**Kick-off: foam pad vacuum gripper for palletising robots**

Packaging plants that run their own palletising robots, and pay for their own repairs, want one gripper for packs of many sizes. We will build about 500 a year to order. It is a mid-priced tool: downtime matters more than the last saving in purchase price.

**Work**
- Carry 23 kg with an airtight top covering the whole pad, at 5 m/s² upward or sideways, with a safety factor of two and friction of 0.5.
- Carry 9 kg on an airtight top of 130 x 170 mm, square to the pad but anywhere within it, with the same factor.
- Tops may be uneven by 4 mm. Tell us what plain, porous cartons reduce the rating to.
- Let go within half a second of the air being cut. A site must be able to add a faster release later.

**Fit**
- Only compressed air reaches the wrist, through one 8 mm hose: dry, filtered to 5 microns, normally 5.5 bar, at most 7. Use no more than 300 Nl/min at 5.5 bar. Valves and controls are on the robot.
- The robots' adapter plates have two rows of M5 bolts, 40 mm apart. Bolt spacing along a row varies from 60 to 160 mm.
- From adapter to load: 120 mm at most. In plan: 270 x 260 mm. Mass: 5 kg.
- The wrist needs a zone 130 mm across. Outside it, parts may rise 80 mm above the adapter face.
- Sites connect exhaust silencers or hoses at G1/2, and gauges at G1/8.

**Upkeep**
The halls are dusty. Worn contact parts must be changed on the robot without loose pieces falling out, and the vacuum source cleaned with ordinary keys.

We are a small machining shop. The budget covers cutting dies and one small press mould, but no casting or injection tools. One fitter assembles each gripper.

The designer's answer:

**1. What the loads ask**

Lifting 23 kg at 5 m/s² takes 23 x (9.81 + 5) = 341 N. Sideways acceleration, held by friction of 0.5, takes 23 x (9.81 + 5/0.5) = 456 N, so that case governs. With the factor of two, the pad must pull 912 N. The small 9 kg pack needs 178 N, or 357 N with the factor.

I design for -60 kPa, which leaves something in hand for leaks.

**2. Many small cells, so that pack position hardly matters**

Separate 40 mm cups at 45 mm pitch are the obvious alternative. In its worst position, a 130 x 170 mm pack fully covers only four of them: 4 x 1,257 mm² x 0.06 = 302 N, which is too little.

A foam pad with 8 x 10 cells, each 15 x 15 mm at 21 mm pitch, does better. The same pack always covers at least 5 x 7 cells. With corners rounded to 3 mm, a cell has 217 mm², so 35 cells give 456 N and all 80 give 1,040 N.

The pad is soft EPDM foam, 17 mm thick, and is squeezed about 6 mm as it grips. That is the allowance for uneven tops.

**3. Shutting the cells that hold nothing**

The small pack can leave 45 cells open. A fixed restriction in each would have to share the 90 Nl/min that I expect the vacuum source to draw at -60 kPa. That is 2 Nl/min per cell, through a hole of about 0.5 mm, and it would starve covered cells on porous board as well.

Instead, each cell has a 5 mm stainless ball:
- It lies in a 5.5 mm pocket and rises 2.47 mm to a 3.4 mm seat. I estimate that 3.8 l/min lifts it.
- A notch in the seat leaves 0.06 mm² open. It empties a shut cell once a pack covers it, and the ball drops again.
- The balls go in from above, under a 2 mm valve plate. Below each, a 1.2 mm web with two 2 mm inlets stays in place when the foam is peeled off.

A 200 micron screen in the pad's adhesive back keeps coarse dust from the balls and is renewed with the foam. Finer dust could clog the 0.15 mm deep notches; a dust test must show whether the mesh has to be finer.

**4. Making vacuum from one air hose**

An electric pump is ruled out because only air reaches the wrist. A single-stage ejector draws roughly what it consumes, about 270 Nl/min here. If the air is on before contact, all 80 balls need 80 x 3.8 = 304 l/min to shut.

I therefore use two three-stage ejectors. Each has a 1.6 mm drive throat and takes 136 Nl/min at 5.5 bar, so the pair takes 272. I estimate that they draw 680 Nl/min in free air and reach -80 kPa.

Each ejector is a cartridge of 19.5 mm diameter in a 20 mm bore across the housing. Its drive nozzle, two stages and diffuser screw together and onto a retainer. Rubber flaps close the later stages as the vacuum deepens. The first stage has no flap, so the chamber vents back through it when the air stops.

**5. A housing that is also the vacuum chamber**

The housing is 178 x 222 x 36 mm, in 6061-T6. The bores lie 20 mm below its top, with at least 5.5 mm of metal between them and the pockets on either side, except at their windows. A window opens each cartridge's ports to the chamber.

At -80 kPa the suction plate can be drawn upward by 34,500 mm² x 0.08 = 2,760 N. Four corner lands and four 7 mm posts carry this, so the 9 mm plate is supported inside its edge as well as at its corners. The lands also fix the gap at 1 mm, which squeezes the 1.5 mm sponge gasket by a third.

**6. One beam for mounting and air**

A flange with fixed holes suits only one bolt spacing. A slotted plate would suit them all, but would need a separate manifold.

A catalogue 80 x 40 mm air profile in 6063-T6 does both jobs. Its top slots are 40 mm apart, and M5 nuts slide to any spacing from 12 to 204 mm. Its 18 mm centre channel and one core bore carry the supply. The other core bore is a separate line for blow-off.

With the heaviest load, each of the four mounting bolts carries (23 + 4.5) x 14.81 / 4 = 102 N in a straight lift. The tipping load in a sideways move is still to be worked out, once the packs' height is known. At 7 bar, the channel's 4 mm wall sees 0.7 x 9 / 4 = 1.6 MPa.

**7. Air lines and bought parts**

The 8 mm hose enters a port block at the middle of one side. Two 6 mm tubes feed the ejectors, and two more join the blow-off line to the chamber. The blow-off inlet is plugged until a site fits a hose. It would be a second one, though the brief allows one, so the buyer must be asked. There are no cables.

End caps, port blocks, fittings, slot nuts, balls, O-rings, screen and silencers are bought. Each G1/2 exhaust carries a silencer, because an open one would be loud. A site can swap either for a hose.

**Making**
- **Housing, suction plate, valve plate:** milled and black anodised. At 500 a year there is no casting tool to pay for. The long bores are drilled while the housing is still solid, so the drill doesn't break into pockets.
- **Nozzles, bushes, retainers:** turned from bar. The nozzles share one thread, M17 x 1.
- **Beam:** sawn from profile, then faced, drilled and tapped.
- **Gasket and labels:** cut on steel-rule dies. The foam is too thick for one and is contour cut.
- **Flaps:** moulded in nitrile, one shape for all four.
- **Tubes:** cut square from coil.

**Assembly**
1. Slide the nuts into the beam. Fit caps, tube sockets and port blocks.
2. Press the dowels into the housing, set the beam on them and fit four M6 screws from inside the chamber.
3. Bond in the nozzle bushes. Build each cartridge on the bench and screw it in.
4. Drop the balls into the suction plate and screw on the valve plate.
5. Fit gasket and plate with four M5 corner screws.
6. Fit plugs, tubes, elbows and silencers, then screen, foam and labels.

**Service**
- Foam and screen peel off with the gripper on the robot.
- For an ejector, any silencer or hose fitting comes off its exhaust port, and a 10 mm hexagon key unscrews the retainer. The cartridge comes out with it.
- Removing the beam means opening the chamber. I accept this because it should rarely be needed.

**Check against the brief**

| Target | Verdict |
|---|---|
| 23 kg, factor two | Met by calculation at -60 kPa: 1,040 / 456 = 2.3 |
| 9 kg on 130 x 170 mm | Force met at -60 kPa in the worst position: 456 / 178 = 2.6; whether partly covered cells at the pack's edge let the vacuum hold is to be tested. Up to 28 could leak 3.8 l/min each unshut, 106 against the 90 drawn, so the ball pockets may have to be narrower |
| Tops uneven by 4 mm | To be tested; the foam gives about 6 mm |
| Porous cartons | To be tested; provisionally half the airtight rating |
| Release in 0.5 s, faster option | Time to be tested; blow-off line built in, but its second hose needs the buyer's consent |
| 300 Nl/min at 5.5 bar | 272 calculated; to be measured in the ejectors' bench test |
| 7 bar | Channel wall met by calculation: 1.6 MPa against a yield strength of about 170 MPa; joints, tubes and fittings to be tested |
| Bolt rows and spacing | Met: 40 mm apart, 12 to 204 mm along |
| 120 mm from adapter to load | Met: 103.3 mm |
| 270 x 260 mm in plan | Met: 242 x 228.5 mm |
| Wrist zone; 80 mm above adapter | Met: silencers start 77 mm from the centreline and rise 65 mm |
| 5 kg | Met by estimate: 4.5 kg, to be weighed |
| G1/2 and G1/8 connections | Met: two G1/2 exhaust ports and two G1/8 gauge ports in the housing's top |
| Pad change and cleaning | Met in layout; times to be tested |
| Tool budget; one fitter | Tools met: cutting dies and one flap mould; assembly by one fitter to be tried on the first build |
| Mid-range price | Not costed; parts and hours must be priced before release |

Weak spots remain. The load drops if the air fails or the hose is cut. The instructions therefore demand that an emergency stop or power cut leaves the air on, and that the robot works inside a fence that stops a thrown pack, with its gate locked while one is held. The ejector flows are calculated and need a bench test first.

design.py (build123d, millimetres) builds the pieces and their assembly, and ends with product, the parts list, where each made piece names the folder of its shop programs. Its other words: bodies: what moves as one, the first standing still; joins: how the copies of a body hold; joints: a tree, each at 0 in the pose drawn; holds_by: the pair that keeps a setting, or hand, or load; stops: copies that meet at the end of a range; order: each copy with the way it comes from, and how far; show: about six seconds of the product at work; stands: false if it is held, hung or bolted down; mounted: what a wall, door or bench holds; flexes: a piece that bends as the hinge; part_of: the larger machine; limbs: a latch, tab or flap that bends as part of its piece; carries: the load of its use; yearly: how many are made in a year; spec: the ratings, loads, sizes and flows of such a product; tools: tool points with their payload. Part 1 of 2:

FILE: design.py
"""Foam pad vacuum gripper with two three-stage ejector cartridges, ball-valve cells and a T-slot air beam.

Sizes are given in the gripper's own frame: X along the beam, Y across it toward the air inlet,
Z up from the housing's top face."""
import math
from collections import namedtuple

from build123d import *


# Pipe threads to ISO 228 and metric threads: major diameter, pitch, tap drill
Thread = namedtuple("Thread", "d pitch drill")
G1_8, G1_4 = Thread(9.728, 0.907, 8.8), Thread(13.157, 1.337, 11.8)
G3_8, G1_2 = Thread(16.662, 1.337, 15.25), Thread(20.955, 1.814, 19)
M3, M4, M5 = Thread(3, 0.5, 2.5), Thread(4, 0.7, 3.3), Thread(5, 0.8, 4.2)
M6, M10 = Thread(6, 1, 5), Thread(10, 1.5, 8.5)
M17, M22 = Thread(17, 1, 16), Thread(22, 1, 21)
DRILL_POINT = 118

# The stack: housing, gasket, suction plate, filter screen, foam
LENGTH, WIDTH, CORNER_R = 178, 222, 5
HOUSING_H, PLATE_T, FOAM_T, FOAM_OVER = 36, 9, 17, 0.5
GASKET_T, GASKET_GAP = 1.5, 1
LAND_D, LAND_PLAY = 8, 0.4  # the corner screws clamp the plate to four lands as high as the gap
SCREEN_T = 0.3  # the pad's adhesive back
PLATE_TOP = -HOUSING_H - GASKET_GAP
PLATE_BOTTOM = PLATE_TOP - PLATE_T
FOAM_FACE = PLATE_BOTTOM - SCREEN_T - FOAM_T
FOAM_SQUEEZE, FOAM_TRAVEL = 6, FOAM_T / 2  # as it grips, and at most
SCREW_INSET, CORNER_HOLE, CORNER_SINK_D, CORNER_SINK_H = 6, 5.5, 9.5, 5.2
CORNERS = [(i * (LENGTH / 2 - SCREW_INSET), j * (WIDTH / 2 - SCREW_INSET)) for i in (1, -1) for j in (1, -1)]
DOWELS = [(71, -106), (-71, 106)]
DOWEL_D, DOWEL_L, DOWEL_IN, DOWEL_PRESS, DOWEL_SLIP, SLIP_DEPTH, DOWEL_DEPTH = 4, 8, 4, 3.98, 4.05, 4.5, 5

# Vacuum chamber
CHAMBER_L, CHAMBER_W, CHAMBER_R, BAY_L, BAY_W, POCKET_R = 168, 202, 12, 76, 212, 7
LEDGE_Z, CEILING_T, SCREW_SEAT_T, RIB_Y, RIB_T, BOSS_R = -32.5, 3, 4.5, 37, 4, 8
SIDE_POCKET_W, SIDE_POCKET_L, SIDE_POCKET_Y = 14, 162, 14
SIDE_POCKET_X = (CHAMBER_L - SIDE_POCKET_W) / 2

# Ports in the housing's top
EJECTOR_X, SUPPLY_Y, EXHAUST_Y = 54, 93, -95
SUPPLY_PORTS = [(i * EJECTOR_X, SUPPLY_Y) for i in (1, -1)]
EXHAUST_PORTS = [(i * EJECTOR_X, EXHAUST_Y) for i in (1, -1)]
BLOW_PORTS = [(i * 77, -76) for i in (1, -1)]
GAUGE_PORTS = [(i * 34, 67) for i in (1, -1)]
SUPPLY_TAP, SUPPLY_DRILL = 14, 23  # 11 of full thread, for a parallel G1/4 or a taper R1/4 stud
EXHAUST_TAP, EXHAUST_DRILL = 17.7, 20.5  # 14 of full thread, for a G1/2 stud to ISO 1179
SMALL_TAP, SMALL_DRILL, SMALL_PASSAGE = 8, 10, 4

# Ejector bores: one reamed size, whose drill point opens into the supply port; a window lays each open to the chamber
EJECTOR_Z, BORE_D, BORE_TIP_Y, MOUTH_END_Y, RETAINER_TAP = -20, 20, 89, -63.5, 6.7
REAM_STOCK, REAM_SHORT = 0.3, 0.6
WINDOW_W, WINDOW_L, WINDOW_Y, WINDOW_TOP = 26, 86, 13, -7.5

# Each cartridge has two O-rings, and each enters its seat over a 20 degree cone
RING_CORD, GROOVE_W, GROOVE_LESS, RING_LESS, LAND_LESS, RING_LEAD = 2, 2.7, 3.3, 3.5, 0.15, 20  # LESS: diameters under the ring's seat
BUSH_BORE, BUSH_MOUTH, BUSH_TIP_D, BUSH_L, BUSH_BEVEL, BUSH_GAP = 12, 14, 18, 14, 1.5, 0.05  # the drive nozzle's seat, bonded into the bore's end
DRIVE_RING_AT, STUB_L, STUB_LEAD, RAMP = 5.5, 12, 3, 30  # from the drive nozzle's tip
DIFFUSER_RING_AT, LAND_L, LAND_LEAD = 6, 12, 1  # from the diffuser's shoulder

# Cartridge: four nozzles of one outside size, screwed to one another and to the retainer
CARTRIDGE_D, CARTRIDGE_Y, STACK_END_Y, EDGE = 19.5, 81, -67, 0.3
PILOT_D, PILOT_L, PILOT_PLAY, JOINT_TAP = 17.2, 3, 0.04, 10
SPIGOT_L, JOINT_L, RELIEF_W, RELIEF_LESS = 2.5, 8.5, 1.5, 1.4
SKIRT_D, SKIRT_STOCK, MOUTH_ANGLE, PORT_D = M17.drill, 0.5, 60, 7
FEED_D, FEED_L, NECK_L = 5, 26, 35

# Flap: a rubber sleeve inside stages two and three, whose two wings curl in off the ports
FLAP_L, FLAP_T, FLAP_WING, FLAP_ROOT, FLAP_LIFT, PORT_PITCH = 19, 1, 132, 2.6, 17, 8.5
PEG_D, PEG_HEAD, PEG_SINK = 3, 3.8, 4.2
FLAP_MID = JOINT_TAP + FLAP_L / 2
FLAP_PORTS, FLAP_SKIRT = [FLAP_MID + i * PORT_PITCH / 2 for i in (-1, 1)], JOINT_TAP + FLAP_L + 0.5

# At 5.5 bar the drilled 1.6 throat takes 136 Nl/min; a cartridge then draws about 340 Nl/min in free air,
# 195 at -10 kPa, 140 at -20, 65 at -40 and 45 at -60, and reaches -80 kPa. Nozzles
Stage = namedtuple("Stage", "length skirt ports mouth throat outlet flare nose root tip")
DRIVE = Stage(21, 0, [], 3, 1.6, 2.1, 2.5, 21, 8, 3.5)
STAGE_1 = Stage(22, 18.5, [14], 7, 4, 4, 0, 31, 8, 5.6)
STAGE_2 = Stage(34, FLAP_SKIRT, FLAP_PORTS, 10, 6, 6, 0, 30, 9, 7.6)
DIFFUSER = Stage(CARTRIDGE_Y - STACK_END_Y - DRIVE.length - STAGE_1.length - STAGE_2.length, FLAP_SKIRT, FLAP_PORTS, 12, 9, 13, 20, JOINT_L, 0, 0)
STAGES = [DRIVE, STAGE_1, STAGE_2, DIFFUSER]
STACK = [sum(stage.length for stage in STAGES[:k]) for k in range(len(STAGES) + 1)]  # where each starts, from the cartridge's tip

# Retainer, the cartridge's head. Its thread ends before the exhaust port, and its stem passes 14.5 under the port's face.
RETAINER_D, RETAINER_H, RETAINER_EDGE = 28, 6, 1
RETAINER_L = WIDTH / 2 + STACK_END_Y
RETAINER_THREAD, STEM_D, STEM_END, CUP_DRILL, VENT_D, VENT_AT = 5.2, 11, 26.5, 11.5, 9, 29.5
KEY_AF, KEY_DEPTH, KEY_PILOT, KEY_PILOT_DEPTH = 10, 5, 10.1, 6

# Suction cells
CELL_PITCH, CELL_COLUMNS, CELL_ROWS, CELL_W, CELL_R = 21, 8, 10, 15, 3
CELLS = [((i - (CELL_COLUMNS - 1) / 2) * CELL_PITCH, (j - (CELL_ROWS - 1) / 2) * CELL_PITCH) for j in range(CELL_ROWS) for i in range(CELL_COLUMNS)]
PLENUM_D, PLENUM_H, INLET_D, INLET_PITCH = 14, 1, 2, 3.3  # the room behind a cell's screen, and two inlets beside the ball
BALL_D, BALL_BORE, BALL_POCKET = 5, 5.5, 6.8
WEAVE_D, WEAVE_PITCH = 4.5, 5.5

# Valve plate, screwed over the ball pockets
VALVE_L, VALVE_W, VALVE_R, VALVE_T, VALVE_HOLE = 162, 200, 10, 2, 3.4
SEAT_D, BLEED_D, BLEED_DEPTH = 3.4, 1, 0.15  # a notch in each seat leaves 0.06 mm2 open past the shut ball
BLEED_AT = (SEAT_D - BLEED_D) / 2 + BLEED_DEPTH
BALL_REST = PLATE_TOP - BALL_POCKET + BALL_D / 2
BALL_LIFT = round(PLATE_TOP - math.sqrt(BALL_D**2 - SEAT_D**2) / 2 - BALL_REST, 2)
VALVE_SCREWS = [((2 * i + 1 - CELL_COLUMNS / 2) * CELL_PITCH, (2 * j + 1 - CELL_ROWS / 2) * CELL_PITCH) for j in range(CELL_ROWS // 2) for i in range(CELL_COLUMNS // 2)]
VALVE_DOWELS = [(0, 3 * CELL_PITCH), (0, -3 * CELL_PITCH)]

# Four posts of the housing, level with its lands, pass through the valve plate and bear the suction plate against the vacuum
POST_D, POST_HOLE = 7, 8
POSTS = [(i * 2 * CELL_PITCH, j * 3 * CELL_PITCH) for i in (1, -1) for j in (1, -1)]

# Beam: a catalogue 80 x 40 air profile with 8 mm T-slots at 40 centres
BEAM_L, BEAM_W, BEAM_H, BEAM_R, SLOT_PITCH = 216, 80, 40, 2, 40
SLOT_W, LIP_T, LIP_R, SLOT_DEPTH, SLOT_ROOM, SLOT_FLOOR = 8, 5, 1, 11.5, 17, 11.5
BAND_W, BAND_DEPTH = 14, 0.4
CHANNEL_D, CHANNEL_LAND, CHANNEL_VOID = 18, 26, (18.4, 34.8)  # the centre air channel, its sealing land, and the voids above and below
VOID_SIZE, VOID_AT = 7, 14.3
SEAT_DEPTH, SPIGOT_SEAT_D, SOCKET_SEAT_D, AIR_D, CORE_TAP = 11.7, 15, 10, 5.5, 22
BEAM_Z = BEAM_H / 2
BEAM_SCREWS = [(i * SIDE_POCKET_X, j * SLOT_PITCH / 2) for i in (1, -1) for j in (1, -1)]
BEAM_SCREW_HOLE = 6.6
BEAM_DOWELS = [(i * EJECTOR_X, -27.5) for i in (1, -1)]  # in the lip of a lower slot
NUT_L, NUT_W, NUT_T, NUT_NECK_W, NUT_NECK_H, NUT_BEVEL = 12, 16, 5.5, 7.6, 0.6, 2.2
SPRING_NUT_L, NUT_BALL_D, NUT_BALL_AT = 16, 3, 5.5
MOUNT_NUTS = [(i * (BEAM_L - NUT_L) / 2, j * SLOT_PITCH / 2) for i in (1, -1) for j in (1, -1)]
NUT_TRAVEL, SET_SCREW_L = BEAM_L - 2 * NUT_L, 6

# End cap, sold with the profile
CAP_T, CAP_R, CAP_EDGE, OUT_DRAFT, IN_DRAFT, ROOT_R = 13, 3, 1.2, 1.5, 3, 0.6
NOTCH_W, NOTCH_DEPTH, NOTCH_R = 6.4, 9.3, 2
PLUG_RECESS_D, PLUG_RECESS_H, SCREW_RECESS_D, SCREW_RECESS_H, CAP_HOLE = 30, 5, 18, 7.5, 10.5
PIN_MARKS, PIN_MARK_H = [(31, 11.5, 4.6), (13.5, 14, 3)], 0.4
CAP_CORE, CAP_CORE_AT, CAP_CORE_H = 8.5, (33, 13), 10
CAP_RING, CAP_GROOVE, CAP_GROOVE_H = (20, 2), (18.8, 24), 1.55  # the O-ring round the centre channel
SCREW_RING, SCREW_GLAND_D, SCREW_GLAND_H = (11, 1.5), 14, 1.15  # the O-ring round a core bore

# Port block, sold with the profile
BLOCK_L, BLOCK_W, BLOCK_END_W, BLOCK_MID_L, BLOCK_END_H, BLOCK_TOP = 54, 24, 19, 22, 7.5, 14
BLOCK_BOSS_D, BLOCK_H, BLOCK_SCREW_X, BLOCK_SINK_D, BLOCK_SINK_Z, BLOCK_HOLE = 23, 17, 18.5, 8.2, 5.5, 4.5
BLOCK_TAP, BLOCK_DRILL, BLOCK_SPIGOT_D, BLOCK_SPIGOT_L = 10.5, 13, 14.8, 11.5
BLOCK_RING, BLOCK_GROOVE, BLOCK_GROOVE_H = (7, 2), (7.2, 12.4), 1.35  # the ring is stretched onto the groove's inner wall
BLOCK_CORE, BLOCK_CORE_X, BLOCK_CORE_H = (3.6, 15), 10.6, 8

# Fittings for 6 mm tube
TUBE_D, TUBE_BORE, TUBE_START, ELBOW_STOP = 6, 4, 30, 4.5
ELBOW_D, ELBOW_NECK, ELBOW_FOOT, ELBOW_REACH = 9.6, 8, 5.2, 16
STUD_CLEAR = 0.5  # under an elbow's hexagon
SUPPLY_STUD, BLOW_STUD = 9.7 - STUD_CLEAR, 6.5 - STUD_CLEAR  # how far the R1/4 and R1/8 threads to ISO 7-1 reach into their ports
REDUCER_H = 5

# Silencer, a catalogue G1/2 through-flow unit
SILENCER_D, SILENCER_AF, SILENCER_TOP, SILENCER_TURN, SILENCER_OUTLET = 35.5, 34, 105, 35, 15
COLLAR_D, COLLAR_H = 27, 1.5
SILENCER_STUD, SILENCER_WALL, LINER_D, LINER_BORE, LINER_Z = 12, 2.5, 30, 16, 5
LINER_L = SILENCER_TOP - SILENCER_WALL - LINER_Z

# Blank labels
LABEL_T, END_LABEL, END_LABEL_Z, DATA_PLATE, DATA_PLATE_Y = 0.2, (80, 23, 3), -18.3, (57, 35, 1.5), -87

ON, UNDER = (Align.CENTER, Align.CENTER, Align.MIN), (Align.CENTER, Align.CENTER, Align.MAX)


def point(d, angle=DRILL_POINT):
    """Height of the cone that a drill leaves."""
    return d / 2 / math.tan(math.radians(angle / 2))


def slope(length, degrees):
    return length * math.tan(math.radians(degrees))


def turned(outline):
    """A body of revolution about Z from (diameter, z) corners; a third value rounds that corner."""
    with BuildPart(mode=Mode.PRIVATE) as body:
        with BuildSketch(Plane.XZ) as side:
            Polygon(*[(d / 2, z) for d, z, *_ in outline], align=None)
            for d, z, radius in (corner for corner in outline if len(corner) == 3):
                fillet(side.vertices().sort_by_distance((d / 2, z, 0))[0], radius)
        revolve(axis=Axis.Z)
    return body.part


def drilled(*steps, pointed=True):
    """The room of a stepped hole that goes down from z = 0; each step is (diameter, depth)."""
    outline, top = [(0, 0)], 0
    for d, depth in steps:
        outline += [(d, -top), (d, -depth)]
        top = depth
    return turned(outline + [(0, -top - (point(steps[-1][0]) if pointed else 0))])


def cored(length, width, radius, depth):
    """The room of a drafted pocket that rises from z = 0."""
    taper = slope(depth, IN_DRAFT)
    with BuildPart(mode=Mode.PRIVATE) as core:
        with BuildSketch():
            RectangleRounded(length, width, radius)
        with BuildSketch(Plane.XY.offset(depth)):
            RectangleRounded(length - 2 * taper, width - 2 * taper, radius - taper)
        loft(ruled=True)
        fillet(core.edges().group_by(Axis.Z)[-1], ROOT_R)
    return core.part


def hexagon(across_flats, z, height, bevel=0.5):
    """A spanner hexagon with bevelled corners."""
    corner = across_flats / math.cos(math.radians(30))
    with BuildPart(mode=Mode.PRIVATE) as body:
        with BuildSketch(Plane.XY.offset(z)):
            RegularPolygon(across_flats / 2, 6, major_radius=False)
        extrude(amount=height)
        add(turned([(0, z), (corner + 1, z), (corner + 1, z + height - 1.5 * bevel), (across_flats - 0.4, z + height), (0, z + height)]), mode=Mode.INTERSECT)
    return body.part


def key_socket(across_flats, top, depth):
    """The room of a hexagon socket."""
    with BuildPart(mode=Mode.PRIVATE) as body:
        with BuildSketch(Plane.XY.offset(top)):
            RegularPolygon(across_flats / 2, 6, major_radius=False)
        extrude(amount=-depth)
    return body.part


# ---------------------------------------------------------------- housing and pad

def chamber_sketch():
    with BuildSketch(mode=Mode.PRIVATE) as chamber:
        RectangleRounded(CHAMBER_L, CHAMBER_W, CHAMBER_R)
        RectangleRounded(BAY_L, BAY_W, POCKET_R)
    return chamber.sketch


def bays_sketch():
    """Three deep bays between the ejectors."""
    with BuildSketch(mode=Mode.PRIVATE) as bays:
        Rectangle(BAY_L, BAY_W)
        with Locations((0, RIB_Y), (0, -RIB_Y)):
            Rectangle(BAY_L, RIB_T, mode=Mode.SUBTRACT)
        with Locations(*GAUGE_PORTS):
            Circle(BOSS_R, mode=Mode.SUBTRACT)
        fillet(bays.vertices(), POCKET_R)
    return bays.sketch


def side_pockets_sketch():
    """A pocket outside each ejector, whose floor seats the beam screws."""
    with BuildSketch(mode=Mode.PRIVATE) as pockets:
        with Locations(*[(i * SIDE_POCKET_X, SIDE_POCKET_Y) for i in (1, -1)]):
            SlotOverall(SIDE_POCKET_L, SIDE_POCKET_W, rotation=90)
    return pockets.sketch


def windows_sketch():
    """A pocket round the ports of each cartridge."""
    with BuildSketch(mode=Mode.PRIVATE) as windows:
        with Locations(*[(i * EJECTOR_X, WINDOW_Y) for i in (1, -1)]):
            RectangleRounded(WINDOW_W, WINDOW_L, POCKET_R)
    return windows.sketch


MOUTH_DEPTH, BORE_DEPTH = WIDTH / 2 + MOUTH_END_Y, WIDTH / 2 + BORE_TIP_Y
BORE_DRILL = BORE_D - REAM_STOCK
REAM_DEPTH = BORE_DEPTH - point(BORE_DRILL) - REAM_SHORT


def bore_outline():
    """An ejector bore from its threaded mouth inward: the O-ring's lead-in, the reamed length and the drill's point."""
    return [(0, 0), (M22.d, 0), (M22.d, -RETAINER_TAP), (M22.drill, -RETAINER_TAP), (M22.drill, -MOUTH_DEPTH), (BORE_D, -MOUTH_DEPTH - point(M22.drill - BORE_D, 2 * RING_LEAD)),
            (BORE_D, -REAM_DEPTH), (BORE_DRILL, -REAM_DEPTH), (BORE_DRILL, -REAM_DEPTH - REAM_SHORT), (0, -BORE_DEPTH)]


def dowel_hole(tight):
    """A dowel is pressed down to the end of its tight hole, and has room to spare in its slip hole."""
    return drilled((DOWEL_PRESS, DOWEL_IN) if tight else (DOWEL_SLIP, SLIP_DEPTH), (DOWEL_D - 0.2, DOWEL_DEPTH))


def make_housing():
    small_port = turned([(0, 0), (G1_8.d, 0), (G1_8.d, -SMALL_TAP), (G1_8.drill, -SMALL_TAP), (G1_8.drill, -SMALL_DRILL),
                         (SMALL_PASSAGE, -SMALL_DRILL - point(G1_8.drill - SMALL_PASSAGE)), (SMALL_PASSAGE, -HOUSING_H), (0, -HOUSING_H)])
    supply_port = drilled((G1_4.d, SUPPLY_TAP), (G1_4.drill, SUPPLY_DRILL))
    exhaust_port = drilled((G1_2.d, EXHAUST_TAP), (G1_2.drill, EXHAUST_DRILL), pointed=False)
    ejector_bore = turned(bore_outline())
    dowel_seat = dowel_hole(tight=True)
    chamber, bays, side_pockets, windows = chamber_sketch(), bays_sketch(), side_pockets_sketch(), windows_sketch()
    with BuildPart() as housing:
        with BuildSketch():
            RectangleRounded(LENGTH, WIDTH, CORNER_R)
        extrude(amount=-HOUSING_H)
        with Locations(*[(x, y, -HOUSING_H) for x, y in CORNERS]):
            Cylinder(LAND_D / 2, GASKET_GAP, align=UNDER)
        with BuildSketch(Plane.XY.offset(LEDGE_Z)):
            add(chamber)
        extrude(amount=-HOUSING_H, mode=Mode.SUBTRACT)
        with BuildSketch(Plane.XY.offset(-CEILING_T)):
            add(bays)
        extrude(amount=-HOUSING_H, mode=Mode.SUBTRACT)
        with BuildSketch(Plane.XY.offset(-SCREW_SEAT_T)):
            add(side_pockets)
        extrude(amount=-HOUSING_H, mode=Mode.SUBTRACT)
        with BuildSketch(Plane.XY.offset(WINDOW_TOP)):
            add(windows)
        extrude(amount=-HOUSING_H, mode=Mode.SUBTRACT)
        with Locations(*[(x, y, LEDGE_Z) for x, y in POSTS]):
            Cylinder(POST_D / 2, LEDGE_Z - PLATE_TOP, align=UNDER)
        with Locations(*CORNERS):
            CounterBoreHole(CORNER_HOLE / 2, CORNER_SINK_D / 2, CORNER_SINK_H)
        with Locations(*BEAM_SCREWS):
            Hole(BEAM_SCREW_HOLE / 2)
        for places, port in ((SUPPLY_PORTS, supply_port), (EXHAUST_PORTS, exhaust_port), (BLOW_PORTS + GAUGE_PORTS, small_port), (BEAM_DOWELS, dowel_seat)):
            with Locations(*places):
                add(port, mode=Mode.SUBTRACT)
        with Locations(*[Location((i * EJECTOR_X, -WIDTH / 2, EJECTOR_Z), (90, 0, 0)) for i in (1, -1)]):
            add(ejector_bore, mode=Mode.SUBTRACT)
        with Locations(*[Location((x, y, -HOUSING_H), (180, 0, 0)) for x, y in DOWELS]):
            add(dowel_seat, mode=Mode.SUBTRACT)
    return housing.part


def make_plate_gasket():
    chamber = chamber_sketch()
    with BuildPart() as gasket:
        with BuildSketch():
            RectangleRounded(LENGTH, WIDTH, CORNER_R)
            add(chamber, mode=Mode.SUBTRACT)
            with Locations(*CORNERS):
                Circle((LAND_D + LAND_PLAY) / 2, mode=Mode.SUBTRACT)
            with Locations(*DOWELS):
                Circle((DOWEL_D + LAND_PLAY) / 2, mode=Mode.SUBTRACT)
        extrude(amount=GASKET_T)
    return gasket.part


def make_suction_plate():
    """Each ball lies in a pocket from above, on the web between two inlets, so the pad can be stripped off bare metal."""
    loose_dowel, tight_dowel = dowel_hole(tight=False), dowel_hole(tight=True)
    with BuildPart() as plate:
        with BuildSketch():
            RectangleRounded(LENGTH, WIDTH, CORNER_R)
        extrude(amount=PLATE_T)
        with Locations(*[(x, y, PLATE_T) for x, y in CELLS]):
            Cylinder(BALL_BORE / 2, BALL_POCKET, align=UNDER, mode=Mode.SUBTRACT)
        with Locations(*CELLS):
            Cylinder(PLENUM_D / 2, PLENUM_H, align=ON, mode=Mode.SUBTRACT)
            with GridLocations(INLET_PITCH, 0, 2, 1):
                Hole(INLET_D / 2)
        with Locations(*CORNERS):
            Hole(M5.d / 2)
        with Locations(*VALVE_SCREWS):
            Hole(M3.d / 2)
        for places, hole in ((DOWELS, loose_dowel), (VALVE_DOWELS, tight_dowel)):
            with Locations(*[(x, y, PLATE_T) for x, y in places]):
                add(hole, mode=Mode.SUBTRACT)
    return plate.part


def make_valve_plate():
    """A seat over each ball. Its notch empties a shut cell in half a second once the load covers it, and the ball drops again."""
    with BuildPart() as plate:
        with BuildSketch():
            RectangleRounded(VALVE_L, VALVE_W, VALVE_R)
        extrude(amount=VALVE_T)
        with Locations(*CELLS):
            Hole(SEAT_D / 2)
            with Locations((0, BLEED_AT)):
                Hole(BLEED_D / 2)
        with Locations(*VALVE_SCREWS):
            Hole(VALVE_HOLE / 2)
        with Locations(*VALVE_DOWELS):
            Hole(DOWEL_SLIP / 2)
        with Locations(*POSTS):
            Hole(POST_HOLE / 2)
    return plate.part


def make_filter_screen():
    """Open over each cell, ahead of its ball; between the cells the adhesive fills the weave."""
    with BuildPart() as screen:
        with BuildSketch():
            RectangleRounded(LENGTH, WIDTH, CORNER_R)
        extrude(amount=SCREEN_T)
        with Locations(*CELLS), GridLocations(WEAVE_PITCH, WEAVE_PITCH, 2, 2):
            Hole(WEAVE_D / 2)
    return screen.part


def make_foam_pad():
    with BuildPart() as pad:
        with BuildSketch():
            RectangleRounded(LENGTH + 2 * FOAM_OVER, WIDTH + 2 * FOAM_OVER, CORNER_R + FOAM_OVER)
            with Locations(*CELLS):
                RectangleRounded(CELL_W, CELL_W, CELL_R, mode=Mode.SUBTRACT)
        extrude(amount=FOAM_T)
    return pad.part


def label(length, width, radius):
    with BuildPart() as foil:
        with BuildSketch():
            RectangleRounded(length, width, radius)
        extrude(amount=LABEL_T)
    return foil.part


def make_end_label():
    return label(*END_LABEL)


def make_data_plate():
    return label(*DATA_PLATE)


# ---------------------------------------------------------------- ejector; the air runs along +z of each piece

def groove_outline(seat, z):
    """A land in a seat of that diameter, with its O-ring groove centred on z."""
    land, floor = seat - LAND_LESS, seat - GROOVE_LESS
    return [(land, z - GROOVE_W / 2), (floor, z - GROOVE_W / 2), (floor, z + GROOVE_W / 2), (land, z + GROOVE_W / 2)]


def stub_outline():
    """The cartridge's tip, from its lead cone past its O-ring to the ramp that lifts it over the window's end."""
    stub = BUSH_BORE - LAND_LESS
    return [(stub - 2 * slope(STUB_LEAD, RING_LEAD), 0), (stub, STUB_LEAD), *groove_outline(BUSH_BORE, DRIVE_RING_AT), (stub, STUB_L),
            (CARTRIDGE_D, STUB_L + point(CARTRIDGE_D - stub, 2 * RAMP))]


def body_outline(stage):
    """A nozzle's outside from its inlet end to its shoulder."""
    inlet = stub_outline() if stage is DRIVE else [(CARTRIDGE_D - 2 * EDGE, 0), (CARTRIDGE_D, EDGE)]
    outside = CARTRIDGE_D
    if stage is DIFFUSER:
        outside, start = BORE_D - LAND_LESS, stage.length - LAND_L
        inlet += [(CARTRIDGE_D, start - LAND_LEAD), (outside, start), *groove_outline(BORE_D, stage.length - DIFFUSER_RING_AT)]
    return inlet + [(outside, stage.length - EDGE), (outside - 2 * EDGE, stage.length)]


def thread_outline(thread, start, end):
    """A male thread from its relief at start to its bevelled end."""
    root, way = thread.d - RELIEF_LESS, math.copysign(1, end - start)
    return [(root, start), (root, start + way * RELIEF_W), (thread.d, start + way * RELIEF_W), (thread.d, end - way * RELIEF_LESS / 2), (root, end)]


def nose_outline(stage):
    """The spigot that centres the next piece, the thread that holds it, and the nose that reaches into it."""
    spigot, start = PILOT_D - PILOT_PLAY, stage.length
    joint = [(spigot, start), (spigot, start + SPIGOT_L), *thread_outline(M17, start + SPIGOT_L, start + JOINT_L)]
    return joint + ([(stage.root, start + JOINT_L), (stage.tip, start + stage.nose)] if stage.tip else [])


def socket_outline(depth):
    """The female half of a joint, from its floor out to its chamfered mouth."""
    return [(SKIRT_D - SKIRT_STOCK, depth), (SKIRT_D, depth), (SKIRT_D, JOINT_TAP), (M17.d, JOINT_TAP), (M17.d, PILOT_L), (PILOT_D, PILOT_L), (PILOT_D, EDGE), (PILOT_D + 2 * EDGE, 0)]


def mouth_start(stage):
    return stage.skirt + point(SKIRT_D - SKIRT_STOCK - stage.mouth)


def mouth_apex(stage):
    """Where the converging mouth of a stage would close."""
    return mouth_start(stage) + point(stage.mouth, MOUTH_ANGLE)


def make_nozzle_bush():
    """Its tip rests on the drill's cone at the end of the ejector bore."""
    outside = BORE_D - BUSH_GAP
    outline = [(BUSH_BORE, 0), (BUSH_TIP_D, 0), (outside, BUSH_BEVEL), (outside, BUSH_L - EDGE), (outside - 2 * EDGE, BUSH_L), (BUSH_MOUTH, BUSH_L),
               (BUSH_BORE, BUSH_L - point(BUSH_MOUTH - BUSH_BORE, 2 * RING_LEAD))]
    with BuildPart() as bush:
        with BuildSketch(Plane.XZ):
            Polygon(*[(d / 2, z) for d, z in outline], align=None)
        revolve(axis=Axis.Z)
    return bush.part


def make_drive_nozzle():
    end = DRIVE.length + DRIVE.nose
    inside = [(DRIVE.outlet, end), (DRIVE.throat, end - DRIVE.flare), (DRIVE.throat, NECK_L + point(DRIVE.mouth - DRIVE.throat)),
              (DRIVE.mouth, NECK_L), (DRIVE.mouth, FEED_L + point(FEED_D - DRIVE.mouth)), (FEED_D, FEED_L), (FEED_D, 0)]
    with BuildPart() as nozzle:
        with BuildSketch(Plane.XZ):
            Polygon(*[(d / 2, z) for d, z in body_outline(DRIVE) + nose_outline(DRIVE) + inside], align=None)
        revolve(axis=Axis.Z)
    return nozzle.part


def stage_nozzle(stage):
    """A mixing tube behind a skirt, whose ports draw from the window; a long skirt has a hole for its flap's peg."""
    end = stage.length + stage.nose
    inside = [(stage.outlet, end), *([(stage.throat, end - stage.flare)] if stage.flare else []),
              (stage.throat, mouth_apex(stage) - point(stage.throat, MOUTH_ANGLE)), (stage.mouth, mouth_start(stage)), *socket_outline(stage.skirt)]
    with BuildPart() as nozzle:
        with BuildSketch(Plane.XZ):
            Polygon(*[(d / 2, z) for d, z in body_outline(stage) + nose_outline(stage) + inside], align=None)
        revolve(axis=Axis.Z)
        with Locations(*[(0, 0, z) for z in stage.ports]):
            Cylinder(PORT_D / 2, BORE_D, rotation=(90, 0, 0), mode=Mode.SUBTRACT)
        if stage.ports == FLAP_PORTS:
            with Locations(Location((CARTRIDGE_D / 2, 0, FLAP_MID), (0, 90, 0))):
                CounterSinkHole(PEG_D / 2, PEG_SINK / 2, depth=PEG_D, counter_sink_angle=90)
    return nozzle.part


def make_first_stage():
    return stage_nozzle(STAGE_1)


def make_second_stage():
    return stage_nozzle(STAGE_2)


def make_diffuser():
    return stage_nozzle(DIFFUSER)


def flap_room():
    """What the mould's core forms: the sleeve's bore and the gap between its wings."""
    edge = Vector(SKIRT_D, 0).rotate(Axis.Z, FLAP_WING)
    with BuildPart(mode=Mode.PRIVATE) as room:
        with BuildSketch():
            Polygon((0, 0), (edge.X, edge.Y), (edge.X, -edge.Y), align=None)
            Circle(SKIRT_D / 2 - FLAP_T)
        extrude(amount=FLAP_L)
    return room.part


def make_stage_flap():
    """Its peg buttons into the skirt, below the outside, and keeps the wings over the ports."""
    neck = (CARTRIDGE_D - PEG_SINK + PEG_D) / 2
    foot, top = (SKIRT_D - FLAP_T) / 2, neck + (PEG_HEAD - PEG_D) / 2
    peg, room = turned([(0, foot), (PEG_D, foot), (PEG_D, neck), (PEG_HEAD, top), (0, top)]), flap_room()
    with BuildPart() as flap:
        Cylinder(SKIRT_D / 2, FLAP_L, align=ON)
        add(room, mode=Mode.SUBTRACT)
        with Locations(Location((0, 0, FLAP_L / 2), (0, 90, 0))):
            add(peg)
    return flap.part


def make_retainer():
    """Closes an ejector bore and carries the cartridge in its cup, whose vents let the air up to the exhaust port."""
    cup = [(d, z - RETAINER_L) for d, z in reversed(socket_outline(CUP_DRILL))]
    body = turned([(0, RETAINER_H), (RETAINER_D - 2 * RETAINER_EDGE, RETAINER_H), (RETAINER_D, RETAINER_H - RETAINER_EDGE), (RETAINER_D, 0), *thread_outline(M22, 0, -RETAINER_THREAD),
                   (STEM_D, -RETAINER_THREAD), (STEM_D, -STEM_END), (CARTRIDGE_D, JOINT_TAP - RETAINER_L), (CARTRIDGE_D, EDGE - RETAINER_L), (CARTRIDGE_D - 2 * EDGE, -RETAINER_L),
                   *cup, (0, CUP_DRILL + point(SKIRT_D - SKIRT_STOCK) - RETAINER_L)])
    pilot, key = drilled((KEY_PILOT, KEY_PILOT_DEPTH)), key_socket(KEY_AF, RETAINER_H, KEY_DEPTH)
    with BuildPart() as retainer:
        add(body)
        with Locations((0, 0, RETAINER_H)):
            add(pilot, mode=Mode.SUBTRACT)
        add(key, mode=Mode.SUBTRACT)
        with Locations((0, 0, -VENT_AT)):
            Cylinder(VENT_D / 2, RETAINER_D, rotation=(90, 0, 0), mode=Mode.SUBTRACT)
    return retainer.part


# ---------------------------------------------------------------- beam

def slot_places():
    """The mouths of the six slots in the beam's section; each has its +y pointing out."""
    return ([Location((i * SLOT_PITCH / 2, j * BEAM_H / 2), 90 - 90 * j) for i in (1, -1) for j in (1, -1)]
            + [Location((i * BEAM_W / 2, 0), -90 * i) for i in (1, -1)])


def beam_sketch():
    bevel = (SLOT_ROOM - SLOT_FLOOR) / 2
    half = [(SLOT_W / 2, 0), (SLOT_W / 2, -LIP_T), (SLOT_ROOM / 2, -LIP_T), (SLOT_ROOM / 2, bevel - SLOT_DEPTH), (SLOT_FLOOR / 2, -SLOT_DEPTH)]
    with BuildSketch(mode=Mode.PRIVATE) as channel:
        Rectangle(*CHANNEL_VOID)
        Circle(CHANNEL_LAND / 2, mode=Mode.SUBTRACT)
        fillet(channel.vertices(), 1)
        Circle(CHANNEL_D / 2)
    with BuildSketch(mode=Mode.PRIVATE) as section:
        RectangleRounded(BEAM_W, BEAM_H, BEAM_R)
        with Locations(*slot_places()):
            Polygon(*reversed(half), *[(-x, y) for x, y in half], align=None, mode=Mode.SUBTRACT)
        mouths = [(place * Pos(i * SLOT_W / 2, 0)).position for place in slot_places() for i in (1, -1)]
        roots = [(place * Pos(i * x, y)).position for place in slot_places() for i in (1, -1) for x, y in half[1:]]
        for corners, radius in ((mouths, LIP_R), (roots, LIP_R / 2)):
            fillet([v for v in section.vertices() if any((Vector(v) - c).length < 0.01 for c in corners)], radius)
        with Locations((0, BEAM_H / 2), (0, -BEAM_H / 2)):
            Rectangle(BAND_W, 2 * BAND_DEPTH, mode=Mode.SUBTRACT)
        add(channel.sketch, mode=Mode.SUBTRACT)
        with GridLocations(SLOT_PITCH, 0, 2, 1):
            Circle(M10.drill / 2, mode=Mode.SUBTRACT)
        with GridLocations(SLOT_PITCH + 2 * VOID_AT, 2 * VOID_AT, 2, 2):
            RectangleRounded(VOID_SIZE, VOID_SIZE, 1, mode=Mode.SUBTRACT)
    return section.sketch


CORE_DEPTH = (BEAM_W - SLOT_PITCH) / 2
FEED_DEPTH = (BEAM_W - CHANNEL_D) / 2 + 1


def make_beam():
    """The inlet feeds one core bore and the centre channel; the other core bore is the blow-off line."""
    section = beam_sketch()
    socket = drilled((SOCKET_SEAT_D, SEAT_DEPTH), (M6.d, CORE_DEPTH - 1), pointed=False)
    inlet, blow_off = (drilled((SPIGOT_SEAT_D, SEAT_DEPTH), (AIR_D, depth), pointed=False) for depth in (FEED_DEPTH, CORE_DEPTH))
    dowel_seat = dowel_hole(tight=False)
    with BuildPart() as beam:
        extrude(Plane.YZ * section, amount=BEAM_L / 2, both=True)
        with Locations(*[Location((i * BEAM_L / 2, j * SLOT_PITCH / 2, 0), (0, 90, 0)) for i in (1, -1) for j in (1, -1)]):
            Cylinder(M10.d / 2, 2 * CORE_TAP, mode=Mode.SUBTRACT)
        for side, port, taps in ((1, inlet, SUPPLY_PORTS), (-1, blow_off, BLOW_PORTS)):
            with Locations(Location((0, side * BEAM_W / 2, 0), (-90 * side, 0, 0))):
                add(port, mode=Mode.SUBTRACT)
                with Locations(*[(x, 0) for x, _ in taps]):
                    add(socket, mode=Mode.SUBTRACT)
        with Locations(*[Location((x, y, -BEAM_H / 2), (180, 0, 0)) for x, y in BEAM_DOWELS]):
            add(dowel_seat, mode=Mode.SUBTRACT)
    return beam.part


def make_end_cap():
    """Its back bears on the beam all round each screw; three O-rings in it seal the channel and the core bores."""
    with BuildSketch(mode=Mode.PRIVATE) as outline:
        RectangleRounded(BEAM_W, BEAM_H, CAP_R)
        with Locations(*slot_places()):
            SlotOverall(2 * NOTCH_DEPTH, NOTCH_W, rotation=90, mode=Mode.SUBTRACT)
        mouths = [(place * Pos(i * NOTCH_W / 2, 0)).position for place in slot_places() for i in (1, -1)]
        fillet([v for v in outline.vertices() if any((Vector(v) - c).length < 0.01 for c in mouths)], NOTCH_R)

    def recess(d, depth, hole):
        return turned([(0, CAP_T), (d, CAP_T), (d - 2 * slope(depth, IN_DRAFT), CAP_T - depth, ROOT_R), (hole, CAP_T - depth), (hole, 0), (0, 0)])

    plug_recess, screw_recess = recess(PLUG_RECESS_D, PLUG_RECESS_H, G3_8.d), recess(SCREW_RECESS_D, SCREW_RECESS_H, CAP_HOLE)
    groove, pocket = ring(*CAP_GROOVE, CAP_GROOVE_H), cored(CAP_CORE, CAP_CORE, 2.5, CAP_CORE_H)
    with BuildPart() as cap:
        extrude(outline.sketch, amount=CAP_T, taper=OUT_DRAFT)
        fillet(cap.faces().sort_by(Axis.Z)[-1].edges(), CAP_EDGE)
        add(plug_recess, mode=Mode.SUBTRACT)
        add(groove, mode=Mode.SUBTRACT)
        with GridLocations(SLOT_PITCH, 0, 2, 1):
            add(screw_recess, mode=Mode.SUBTRACT)
            Cylinder(SCREW_GLAND_D / 2, SCREW_GLAND_H, align=ON, mode=Mode.SUBTRACT)
        for x, y, d in PIN_MARKS:
            with Locations((0, 0, CAP_T)), GridLocations(2 * x, 2 * y, 2, 2):
                Cylinder(d / 2, PIN_MARK_H, align=UNDER, mode=Mode.SUBTRACT)
        with GridLocations(2 * CAP_CORE_AT[0], 2 * CAP_CORE_AT[1], 2, 2):
            add(pocket, mode=Mode.SUBTRACT)
    return cap.part


def block_body():
    """The port block above the beam's side, with its cored hollows and screw wells."""
    plan = [(BLOCK_L / 2, BLOCK_END_W / 2), (BLOCK_MID_L / 4, BLOCK_W / 2)]
    plan += [(-x, y) for x, y in reversed(plan)]
    roof = [(BLOCK_L / 2, 0), (BLOCK_L / 2, BLOCK_END_H), (BLOCK_MID_L / 2, BLOCK_TOP)]
    boss = turned([(0, 0), (BLOCK_BOSS_D + 0.6, 0), (BLOCK_BOSS_D - 0.4, BLOCK_H - 0.5), (BLOCK_BOSS_D - 1.4, BLOCK_H), (0, BLOCK_H)])
    well = turned([(0, BLOCK_SINK_Z), (BLOCK_SINK_D, BLOCK_SINK_Z, ROOT_R), (BLOCK_SINK_D + 2 * slope(BLOCK_TOP - BLOCK_SINK_Z, IN_DRAFT), BLOCK_TOP), (0, BLOCK_TOP)])
    hollow = cored(*BLOCK_CORE, 1.5, BLOCK_CORE_H)
    with BuildPart(mode=Mode.PRIVATE) as block:
        with BuildSketch() as foot:
            Polygon(*plan, *[(-x, -y) for x, y in plan], align=None)
            fillet(foot.vertices().filter_by(lambda v: abs(v.X) > BLOCK_MID_L), 2)
            fillet(foot.vertices().filter_by(lambda v: abs(v.X) < BLOCK_MID_L / 2), 20)
        extrude(amount=BLOCK_TOP, taper=OUT_DRAFT)
        with BuildSketch(Plane.XZ):
            Polygon(*roof, *[(-x, z) for x, z in reversed(roof)], align=None)
        extrude(amount=BLOCK_W, both=True, mode=Mode.INTERSECT)
        fillet(block.edges().filter_by(lambda e: min(v.Z for v in e.vertices()) > 1 and (abs(e.center().Y) > 1 or abs(e.center().X) > BLOCK_MID_L)), 0.8)
        add(boss)
        with GridLocations(2 * BLOCK_SCREW_X, 0, 2, 1):
            add(well, mode=Mode.SUBTRACT)
        with GridLocations(2 * BLOCK_CORE_X, 0, 2, 1):
            add(hollow, mode=Mode.SUBTRACT)
    return block.part


def make_port_block():
    """Its spigot is piloted in the beam and carries the O-ring down to the slot's floor."""
    body, port, groove = block_body(), drilled((G1_4.d, BLOCK_TAP), (G1_4.drill, BLOCK_DRILL)), ring(*BLOCK_GROOVE, BLOCK_GROOVE_H)
    spigot = turned([(0, 0), (BLOCK_SPIGOT_D, 0), (BLOCK_SPIGOT_D, EDGE - BLOCK_SPIGOT_L), (BLOCK_SPIGOT_D - 2 * EDGE, -BLOCK_SPIGOT_L), (0, -BLOCK_SPIGOT_L)])
    with BuildPart() as block:
        add(body)
        add(spigot)
        with Locations((0, 0, BLOCK_H)):
            add(port, mode=Mode.SUBTRACT)
        Hole(AIR_D / 2)
        with Locations((0, 0, -BLOCK_SPIGOT_L)):
            add(groove, mode=Mode.SUBTRACT)
        with GridLocations(2 * BLOCK_SCREW_X, 0, 2, 1):
            Hole(BLOCK_HOLE / 2)
    return block.part


def tube(length):
    with BuildPart() as hose:
        Cylinder(TUBE_D / 2, length, align=ON)
        Hole(TUBE_BORE / 2)
    return hose.part


SUPPLY_TUBE_L, BLOW_TUBE_L = (abs(ports[0][1]) - ELBOW_STOP - TUBE_START for ports in (SUPPLY_PORTS, BLOW_PORTS))


def make_supply_tube():
    return tube(SUPPLY_TUBE_L)


def make_blow_off_tube():
    return tube(BLOW_TUBE_L)


# ---------------------------------------------------------------- bought parts

def stud(d, length):
    """Outline of a threaded shank below z = 0."""
    return [(d, 0), (d, 0.5 - length), (d - 1, -length)]


def make_silencer_shell():
    outline = [(SILENCER_OUTLET, SILENCER_TOP), (SILENCER_D, SILENCER_TOP - 0.5, 1.2), (SILENCER_D, COLLAR_H, 1.2), (COLLAR_D, COLLAR_H), (COLLAR_D, 0), *stud(G1_2.d, SILENCER_STUD),
               (SILENCER_OUTLET, -SILENCER_STUD), (SILENCER_OUTLET, LINER_Z), (LINER_D, LINER_Z), (LINER_D, LINER_Z + LINER_L), (SILENCER_OUTLET, LINER_Z + LINER_L)]
    body = turned(outline)
    with BuildPart() as shell:
        add(body)
        Box(SILENCER_AF, 2 * SILENCER_D, 3 * SILENCER_TOP, mode=Mode.INTERSECT)  # spanner flats
    return shell.part


def make_silencer_liner():
    return ring(LINER_BORE, LINER_D, LINER_L)


def socket_head(d, length, head_d, head_h, key):
    """A screw or plug with a round head and a hexagon socket, which ends in a cone."""
    edge, depth, cone = min(head_h / 10, 0.5), min(0.6 * key, head_h + 2), 0.95 * key
    body = turned([(0, head_h - depth - point(cone)), (cone, head_h - depth), (cone, head_h), (head_d - 2 * edge, head_h), (head_d, head_h - edge), (head_d, 0), *stud(d, length), (0, -length)])
    socket = key_socket(key, head_h, depth)
    with BuildPart() as screw:
        add(body)
        add(socket, mode=Mode.SUBTRACT)
    return screw.part


def ring(bore, outside, height):
    with BuildPart() as washer:
        Cylinder(outside / 2, height, align=ON)
        Hole(bore / 2)
    return washer.part


def o_ring(bore, cord):
    with BuildPart() as seal:
        Torus((bore + cord) / 2, cord / 2)
    return seal.part


def make_valve_screw():
    body, socket = turned([(0, 1.65), (2.6, 1.65), (5.2, 0.66), (5.7, 0.25), (5.7, 0), *stud(M3.d, 8), (0, -8)]), key_socket(2, 1.65, 1.1)
    with BuildPart() as screw:
        add(body)
        add(socket, mode=Mode.SUBTRACT)
    return screw.part


def make_set_screw():
    body, socket = turned([(0, 0), *stud(M5.d, SET_SCREW_L), (0, -SET_SCREW_L)]), key_socket(2.5, 0, 2.3)
    with BuildPart() as screw:
        add(body)
        add(socket, mode=Mode.SUBTRACT)
    return screw.part


def make_dowel():
    with BuildPart() as pin:
        Cylinder(DOWEL_D / 2, DOWEL_L, align=ON)
        chamfer(pin.edges().filter_by(GeomType.CIRCLE), 0.4)
    return pin.part


def make_valve_ball():
    with BuildPart() as ball:
        Sphere(BALL_D / 2)
    return ball.part


def slot_nut(thread, sprung=False):
    """For the 8 mm T-slot; z = 0 bears under the lips. A spring ball presses on the slot's floor and keeps the nut where it is set."""
    half = [(NUT_NECK_W / 2, NUT_NECK_H), (NUT_NECK_W / 2, 0), (NUT_W / 2, 0), (NUT_W / 2, NUT_BEVEL - NUT_T), (NUT_W / 2 - NUT_BEVEL, -NUT_T)]
    with BuildPart() as nut:
        with BuildSketch(Plane.YZ):
            Polygon(*reversed(half), *[(-y, z) for y, z in half], align=None)
        extrude(amount=(SPRING_NUT_L if sprung else NUT_L) / 2, both=True)
        Hole(thread.d / 2)
        if sprung:
            with Locations((NUT_BALL_AT, 0, LIP_T - SLOT_DEPTH + NUT_BALL_D / 2)):
                Sphere(NUT_BALL_D / 2)
    return nut.part


def hex_fitting(thread, length, across_flats, height, seal, *bore, above=(), taper=False):
    """A pipe stud under a hexagon, with a captive sealing ring of height seal, or that much free thread if it is a taper stud; bore holds (diameter, depth) steps from the top."""
    top = above[-1][1] if above else height
    neck = [(thread.d, seal + 0.1)] if taper else [(across_flats - 0.4, seal + 0.1), (across_flats - 0.4, 0)]
    shank = turned([(0, seal + 0.1), *neck, *stud(thread.d, length), (0, -length)])
    spanner = hexagon(across_flats, seal, height - seal)
    crown = turned([(0, height), *above, (0, top)]) if above else None
    room = drilled(*bore, pointed=False) if bore else None
    with BuildPart() as fitting:
        add(shank)
        add(spanner)
        if above:
            add(crown)
        if bore:
            with Locations((0, 0, top)):
                add(room, mode=Mode.SUBTRACT)
    return fitting.part


def elbow_stud(thread, length, across_flats):
    """A taper thread, which seals in its port by its coat of sealant."""
    return hex_fitting(thread, length, across_flats, 4, STUD_CLEAR, (TUBE_BORE, 12 + length), above=[(9, 4), (9, ELBOW_FOOT), (TUBE_D, ELBOW_FOOT), (TUBE_D, 12)], taper=True)


def make_inlet_reducer():
    return hex_fitting(G1_4, 8, 17, REDUCER_H, 0.5, (G1_8.d, 8), (8, 13))


def make_inlet_fitting():
    """Straight push-in fitting for 8 mm tube."""
    return hex_fitting(G1_8, 5.5, 13, 7.2, 1, (8, 14.5), (5.5, 20.9), above=[(12.8, 7.2), (12.8, 13.2), (10, 13.2), (10, 14), (12, 14), (12, 15), (11, 15.4)])


def make_hexagon_plug():
    return hex_fitting(G1_4, 8, 17, 6.5, 1.5)


def elbow_body():
    """Swivels on its stud; the tube's socket points along +y."""
    leg = turned([(0, ELBOW_FOOT), (ELBOW_D, ELBOW_FOOT), (ELBOW_D, 13.6), (ELBOW_NECK, 15.2), (ELBOW_NECK, BEAM_Z), (0, BEAM_Z)])
    arm = turned([(0, 0), (ELBOW_NECK - 0.2, 0), (ELBOW_NECK - 0.2, 4.2), (ELBOW_D, 5.8), (ELBOW_D, 13.6), (7.6, 13.6), (7.6, 14.6), (9.2, 14.6),
                  (9.2, ELBOW_REACH - 0.5), (8.2, ELBOW_REACH), (0, ELBOW_REACH)])
    leg_room = turned([(0, ELBOW_FOOT), (TUBE_D, ELBOW_FOOT), (TUBE_D, 12), (TUBE_BORE, 12), (TUBE_BORE, BEAM_Z + 2.2), (0, BEAM_Z + 2.2)])
    arm_room = turned([(0, 0), (TUBE_BORE - 0.2, 0), (TUBE_BORE - 0.2, ELBOW_STOP), (TUBE_D, ELBOW_STOP), (TUBE_D, ELBOW_REACH), (0, ELBOW_REACH)])
    knee = Location((0, 0, BEAM_Z), (-90, 0, 0))
    with BuildPart() as elbow:
        add(leg)
        with Locations((0, 0, BEAM_Z)):
            Sphere(ELBOW_NECK / 2 + 0.05)
            Cylinder(1.8, ELBOW_NECK + 0.4, rotation=(0, 90, 0))
        with Locations(knee):
            add(arm)
            add(arm_room, mode=Mode.SUBTRACT)
        add(leg_room, mode=Mode.SUBTRACT)
    return elbow.part


SOCKET_FLOOR = TUBE_START - BEAM_W / 2 + SEAT_DEPTH


def make_tube_socket():
    """Round push-in fitting, driven by a key through its mouth."""
    top = SEAT_DEPTH - 0.7
    body = turned([(TUBE_D, top), (8.6, top), (9.4, top - 0.4), (9.4, 0), *stud(M6.d, 4), (3, -4), (3, SOCKET_FLOOR), (TUBE_D, SOCKET_FLOOR)])
    key = key_socket(3.1, SOCKET_FLOOR, 3)
    with BuildPart() as socket:
        add(body)
        add(key, mode=Mode.SUBTRACT)
    return socket.part

# ---------------------------------------------------------------- places

POSE = Plane(origin=(0, 0, WIDTH / 2 + RETAINER_H), x_dir=(0, -1, 0), z_dir=(-1, 0, 0)).location
FLIP = Rot(180, 0, 0)
ENDS = [POSE * Rot(0, 0, turn) * Plane.YZ.offset(BEAM_L / 2).location * Pos(0, BEAM_Z) for turn in (0, 180)]
SIDES = [POSE * Location((0, side * BEAM_W / 2, BEAM_Z), (-90 * side, 0, 0)) for side in (1, -1)]
EJECTORS = [POSE * Location((i * EJECTOR_X, CARTRIDGE_Y, EJECTOR_Z), (90, 0, 0)) for i in (1, -1)]
FLAP_PLACES = [bore * Pos(0, 0, start + JOINT_TAP) for bore in EJECTORS for start in STACK[2:4]]
DOWEL_PLACES = ([(x, y, DOWEL_IN - DOWEL_L - HOUSING_H) for x, y in DOWELS] + [(x, y, -DOWEL_IN) for x, y in BEAM_DOWELS]
                + [(x, y, PLATE_TOP - DOWEL_IN) for x, y in VALVE_DOWELS])
TAPS = [side * Pos(x, 0) for side, ports in zip(SIDES, (SUPPLY_PORTS, BLOW_PORTS)) for x, _ in ports]
SILENCERS = [POSE * Pos(x, y) * Rot(0, 0, math.copysign(SILENCER_TURN, x)) for x, y in EXHAUST_PORTS]
BEAM_SEAL_T, CAP_SEAL_T, PLUG_SEAL_T = 1, 1.5, 2

if __name__ == "__main__":
    end_cap, port_block, retainer, nozzle_bush = make_end_cap(), make_port_block(), make_retainer(), make_nozzle_bush()
    drive_nozzle, first_stage, second_stage, diffuser = make_drive_nozzle(), make_first_stage(), make_second_stage(), make_diffuser()
    stage_flap, valve_screw = make_stage_flap(), make_valve_screw()
    supply_tube, blow_off_tube, tube_socket, elbow = make_supply_tube(), make_blow_off_tube(), make_tube_socket(), elbow_body()
    supply_stud, blow_off_stud = elbow_stud(G1_4, SUPPLY_STUD, 14), elbow_stud(G1_8, BLOW_STUD, 11)
    corner_screw, beam_screw, block_screw = socket_head(5, 40, 8.5, 5, 4), socket_head(6, 16, 10, 6, 5), socket_head(4, 16, 7, 4, 3)
    cap_screw, centre_plug, gauge_plug = socket_head(10, 25, 16, 6, 7), socket_head(G3_8.d, 12, 22, 3, 8), socket_head(G1_8.d, 6, 13, 2.8, 4)
    beam_seal, cap_screw_seal, plug_seal = ring(6.7, 11, BEAM_SEAL_T), ring(10.7, 16, CAP_SEAL_T), ring(17.3, 23.8, PLUG_SEAL_T)
    mount_nut, beam_nut, block_nut, set_screw = slot_nut(M5), slot_nut(M6, sprung=True), slot_nut(M4, sprung=True), make_set_screw()
    drive_ring, diffuser_ring = o_ring(BUSH_BORE - RING_LESS, RING_CORD), o_ring(BORE_D - RING_LESS, RING_CORD)
    cap_ring, screw_ring = o_ring(*CAP_RING), o_ring(*SCREW_RING)
    block_ring, valve_ball, dowel, end_label = o_ring(*BLOCK_RING), make_valve_ball(), make_dowel(), make_end_label()
    silencer_shell, silencer_liner = make_silencer_shell(), make_silencer_liner()
    cap_screws = [end * Pos(i * SLOT_PITCH / 2, 0, CAP_T - SCREW_RECESS_H) for end in ENDS for i in (1, -1)]
    block_screws = [side * Pos(i * BLOCK_SCREW_X, 0) for side in SIDES for i in (1, -1)]

    assembly = Compound(children=[
        POSE * make_housing(),  # Housing-1
        POSE * Pos(0, 0, PLATE_TOP - (GASKET_T - GASKET_GAP) / 2) * make_plate_gasket(),  # Plate gasket-1
        POSE * Pos(0, 0, PLATE_BOTTOM) * make_suction_plate(),  # Suction plate-1
        POSE * Pos(0, 0, PLATE_BOTTOM - SCREEN_T) * make_filter_screen(),  # Filter screen-1
        POSE * Pos(0, 0, FOAM_FACE) * make_foam_pad(),  # Foam pad-1
        *[POSE * Pos(x, y, BALL_REST) * valve_ball for x, y in CELLS],  # Valve ball
        POSE * Pos(0, 0, PLATE_TOP) * make_valve_plate(),  # Valve plate-1
        *[POSE * Pos(x, y, PLATE_TOP + VALVE_T) * valve_screw for x, y in VALVE_SCREWS],  # Valve screw
        *[POSE * Pos(x, y, -CORNER_SINK_H) * corner_screw for x, y in CORNERS],  # Corner screw
        *[POSE * Pos(*place) * dowel for place in DOWEL_PLACES],  # Dowel
        *[bore * Pos(0, 0, CARTRIDGE_Y - BORE_TIP_Y + point(BUSH_TIP_D)) * nozzle_bush for bore in EJECTORS],  # Nozzle bush
        *[bore * Pos(0, 0, STACK[0]) * drive_nozzle for bore in EJECTORS],  # Drive nozzle
        *[bore * Pos(0, 0, STACK[1]) * first_stage for bore in EJECTORS],  # First stage
        *[bore * Pos(0, 0, STACK[2]) * second_stage for bore in EJECTORS],  # Second stage
        *[bore * Pos(0, 0, STACK[3]) * diffuser for bore in EJECTORS],  # Diffuser
        *[place * stage_flap for place in FLAP_PLACES],  # Stage flap
        *[bore * Pos(0, 0, DRIVE_RING_AT) * drive_ring for bore in EJECTORS],  # Drive nozzle ring
        *[bore * Pos(0, 0, STACK[4] - DIFFUSER_RING_AT) * diffuser_ring for bore in EJECTORS],  # Diffuser ring
        *[bore * Pos(0, 0, STACK[4] + RETAINER_L) * retainer for bore in EJECTORS],  # Retainer
        POSE * Pos(0, 0, BEAM_Z) * make_beam(),  # Beam-1
        *[POSE * Pos(x, y, LIP_T) * FLIP * beam_nut for x, y in BEAM_SCREWS],  # Beam nut
        *[POSE * Pos(x, y, -SCREW_SEAT_T) * FLIP * beam_seal for x, y in BEAM_SCREWS],  # Beam screw seal
        *[POSE * Pos(x, y, -SCREW_SEAT_T - BEAM_SEAL_T) * FLIP * beam_screw for x, y in BEAM_SCREWS],  # Beam screw
        *[POSE * Pos(x, y, BEAM_H - LIP_T) * mount_nut for x, y in MOUNT_NUTS],  # Mount nut
        *[POSE * Pos(x, y, BEAM_H - SLOT_DEPTH + SET_SCREW_L) * set_screw for x, y in MOUNT_NUTS],  # Set screw
        *[end * Pos(0, 0, CAP_GROOVE_H / 2) * cap_ring for end in ENDS],  # Cap ring
        *[end * Pos(i * SLOT_PITCH / 2, 0, SCREW_GLAND_H / 2) * screw_ring for end in ENDS for i in (1, -1)],  # Core bore ring
        *[end * end_cap for end in ENDS],  # End cap
        *[place * cap_screw_seal for place in cap_screws],  # Cap screw seal
        *[place * Pos(0, 0, CAP_SEAL_T) * cap_screw for place in cap_screws],  # Cap screw
        *[end * Pos(0, 0, CAP_T - PLUG_RECESS_H) * plug_seal for end in ENDS],  # Plug seal
        *[end * Pos(0, 0, CAP_T - PLUG_RECESS_H + PLUG_SEAL_T) * Rot(0, 0, 30) * centre_plug for end in ENDS],  # Centre plug
        *[side * port_block for side in SIDES],  # Port block
        *[side * Pos(0, 0, (BLOCK_GROOVE_H - BLOCK_SPIGOT_L - SEAT_DEPTH) / 2) * block_ring for side in SIDES],  # Block ring
        *[place * Pos(0, 0, -LIP_T) * block_nut for place in block_screws],  # Block nut
        *[place * Pos(0, 0, BLOCK_SINK_Z) * block_screw for place in block_screws],  # Block screw
        SIDES[0] * Pos(0, 0, BLOCK_H) * Rot(0, 0, 30) * make_inlet_reducer(),  # Inlet reducer-1
        SIDES[0] * Pos(0, 0, BLOCK_H + REDUCER_H) * make_inlet_fitting(),  # Inlet fitting-1
        SIDES[1] * Pos(0, 0, BLOCK_H) * Rot(0, 0, 30) * make_hexagon_plug(),  # Hexagon plug-1
        *[tap * Pos(0, 0, -SEAT_DEPTH) * tube_socket for tap in TAPS],  # Tube socket
        *[tap * Pos(0, 0, TUBE_START - BEAM_W / 2) * supply_tube for tap in TAPS[:2]],  # Supply tube
        *[tap * Pos(0, 0, TUBE_START - BEAM_W / 2) * blow_off_tube for tap in TAPS[2:]],  # Blow-off tube
        *[POSE * Pos(x, y) * Rot(0, 0, 30) * supply_stud for x, y in SUPPLY_PORTS],  # Supply elbow stud
        *[POSE * Pos(x, y) * Rot(0, 0, 180) * elbow for x, y in SUPPLY_PORTS],  # Supply elbow
        *[POSE * Pos(x, y) * Rot(0, 0, 30) * blow_off_stud for x, y in BLOW_PORTS],  # Blow-off elbow stud
        *[POSE * Pos(x, y) * elbow for x, y in BLOW_PORTS],  # Blow-off elbow
        *[POSE * Pos(x, y) * gauge_plug for x, y in GAUGE_PORTS],  # Gauge plug
        *[place * silencer_shell for place in SILENCERS],  # Silencer shell
        *[place * Pos(0, 0, LINER_Z) * silencer_liner for place in SILENCERS],  # Silencer liner
        *[POSE * Rot(0, 0, turn) * Plane.YZ.offset(LENGTH / 2).location * Pos(0, END_LABEL_Z) * end_label for turn in (0, 180)],  # End label
        POSE * Pos(0, DATA_PLATE_Y) * make_data_plate(),  # Data plate-1
    ])


def at(x, y, z):
    return [round(v, 3) for v in (POSE * Pos(x, y, z)).position]


def way(x, y, z):
    return [-z, -x, y]


def copies(name, count, first=1):
    return [f"{name}-{n}" for n in range(first, first + count)]


def male(thread, length, start=0):
    return {"male": True, "d": thread.d, "pitch": thread.pitch, "from": [0, 0, -start], "to": [0, 0, -length]}


def female(thread, start, end):
    return {"male": False, "d": thread.d, "pitch": thread.pitch, "from": list(start), "to": list(end)}


def made(folder, material, finish, **more):
    return {"folder": folder, "material": material, "finish": finish, **more}


def bought(name, material, finish, grams, *threads):
    return {"bought": name, "material": material, "finish": finish, "grams": grams, **({"threads": list(threads)} if threads else {})}


def nut_for(thread, sprung=False):
    name = f"T-slot nut{' with spring ball' * sprung}, slot 8, M{thread.d}"
    return bought(name, "mild steel S235", "zinc steel", 11 if sprung else 10, female(thread, (0, 0, NUT_NECK_H), (0, 0, -NUT_T)))


def nitrile_ring(bore, cord):
    return {"bought": f"ORING {bore}x{cord}", "material": "rubber NBR"}
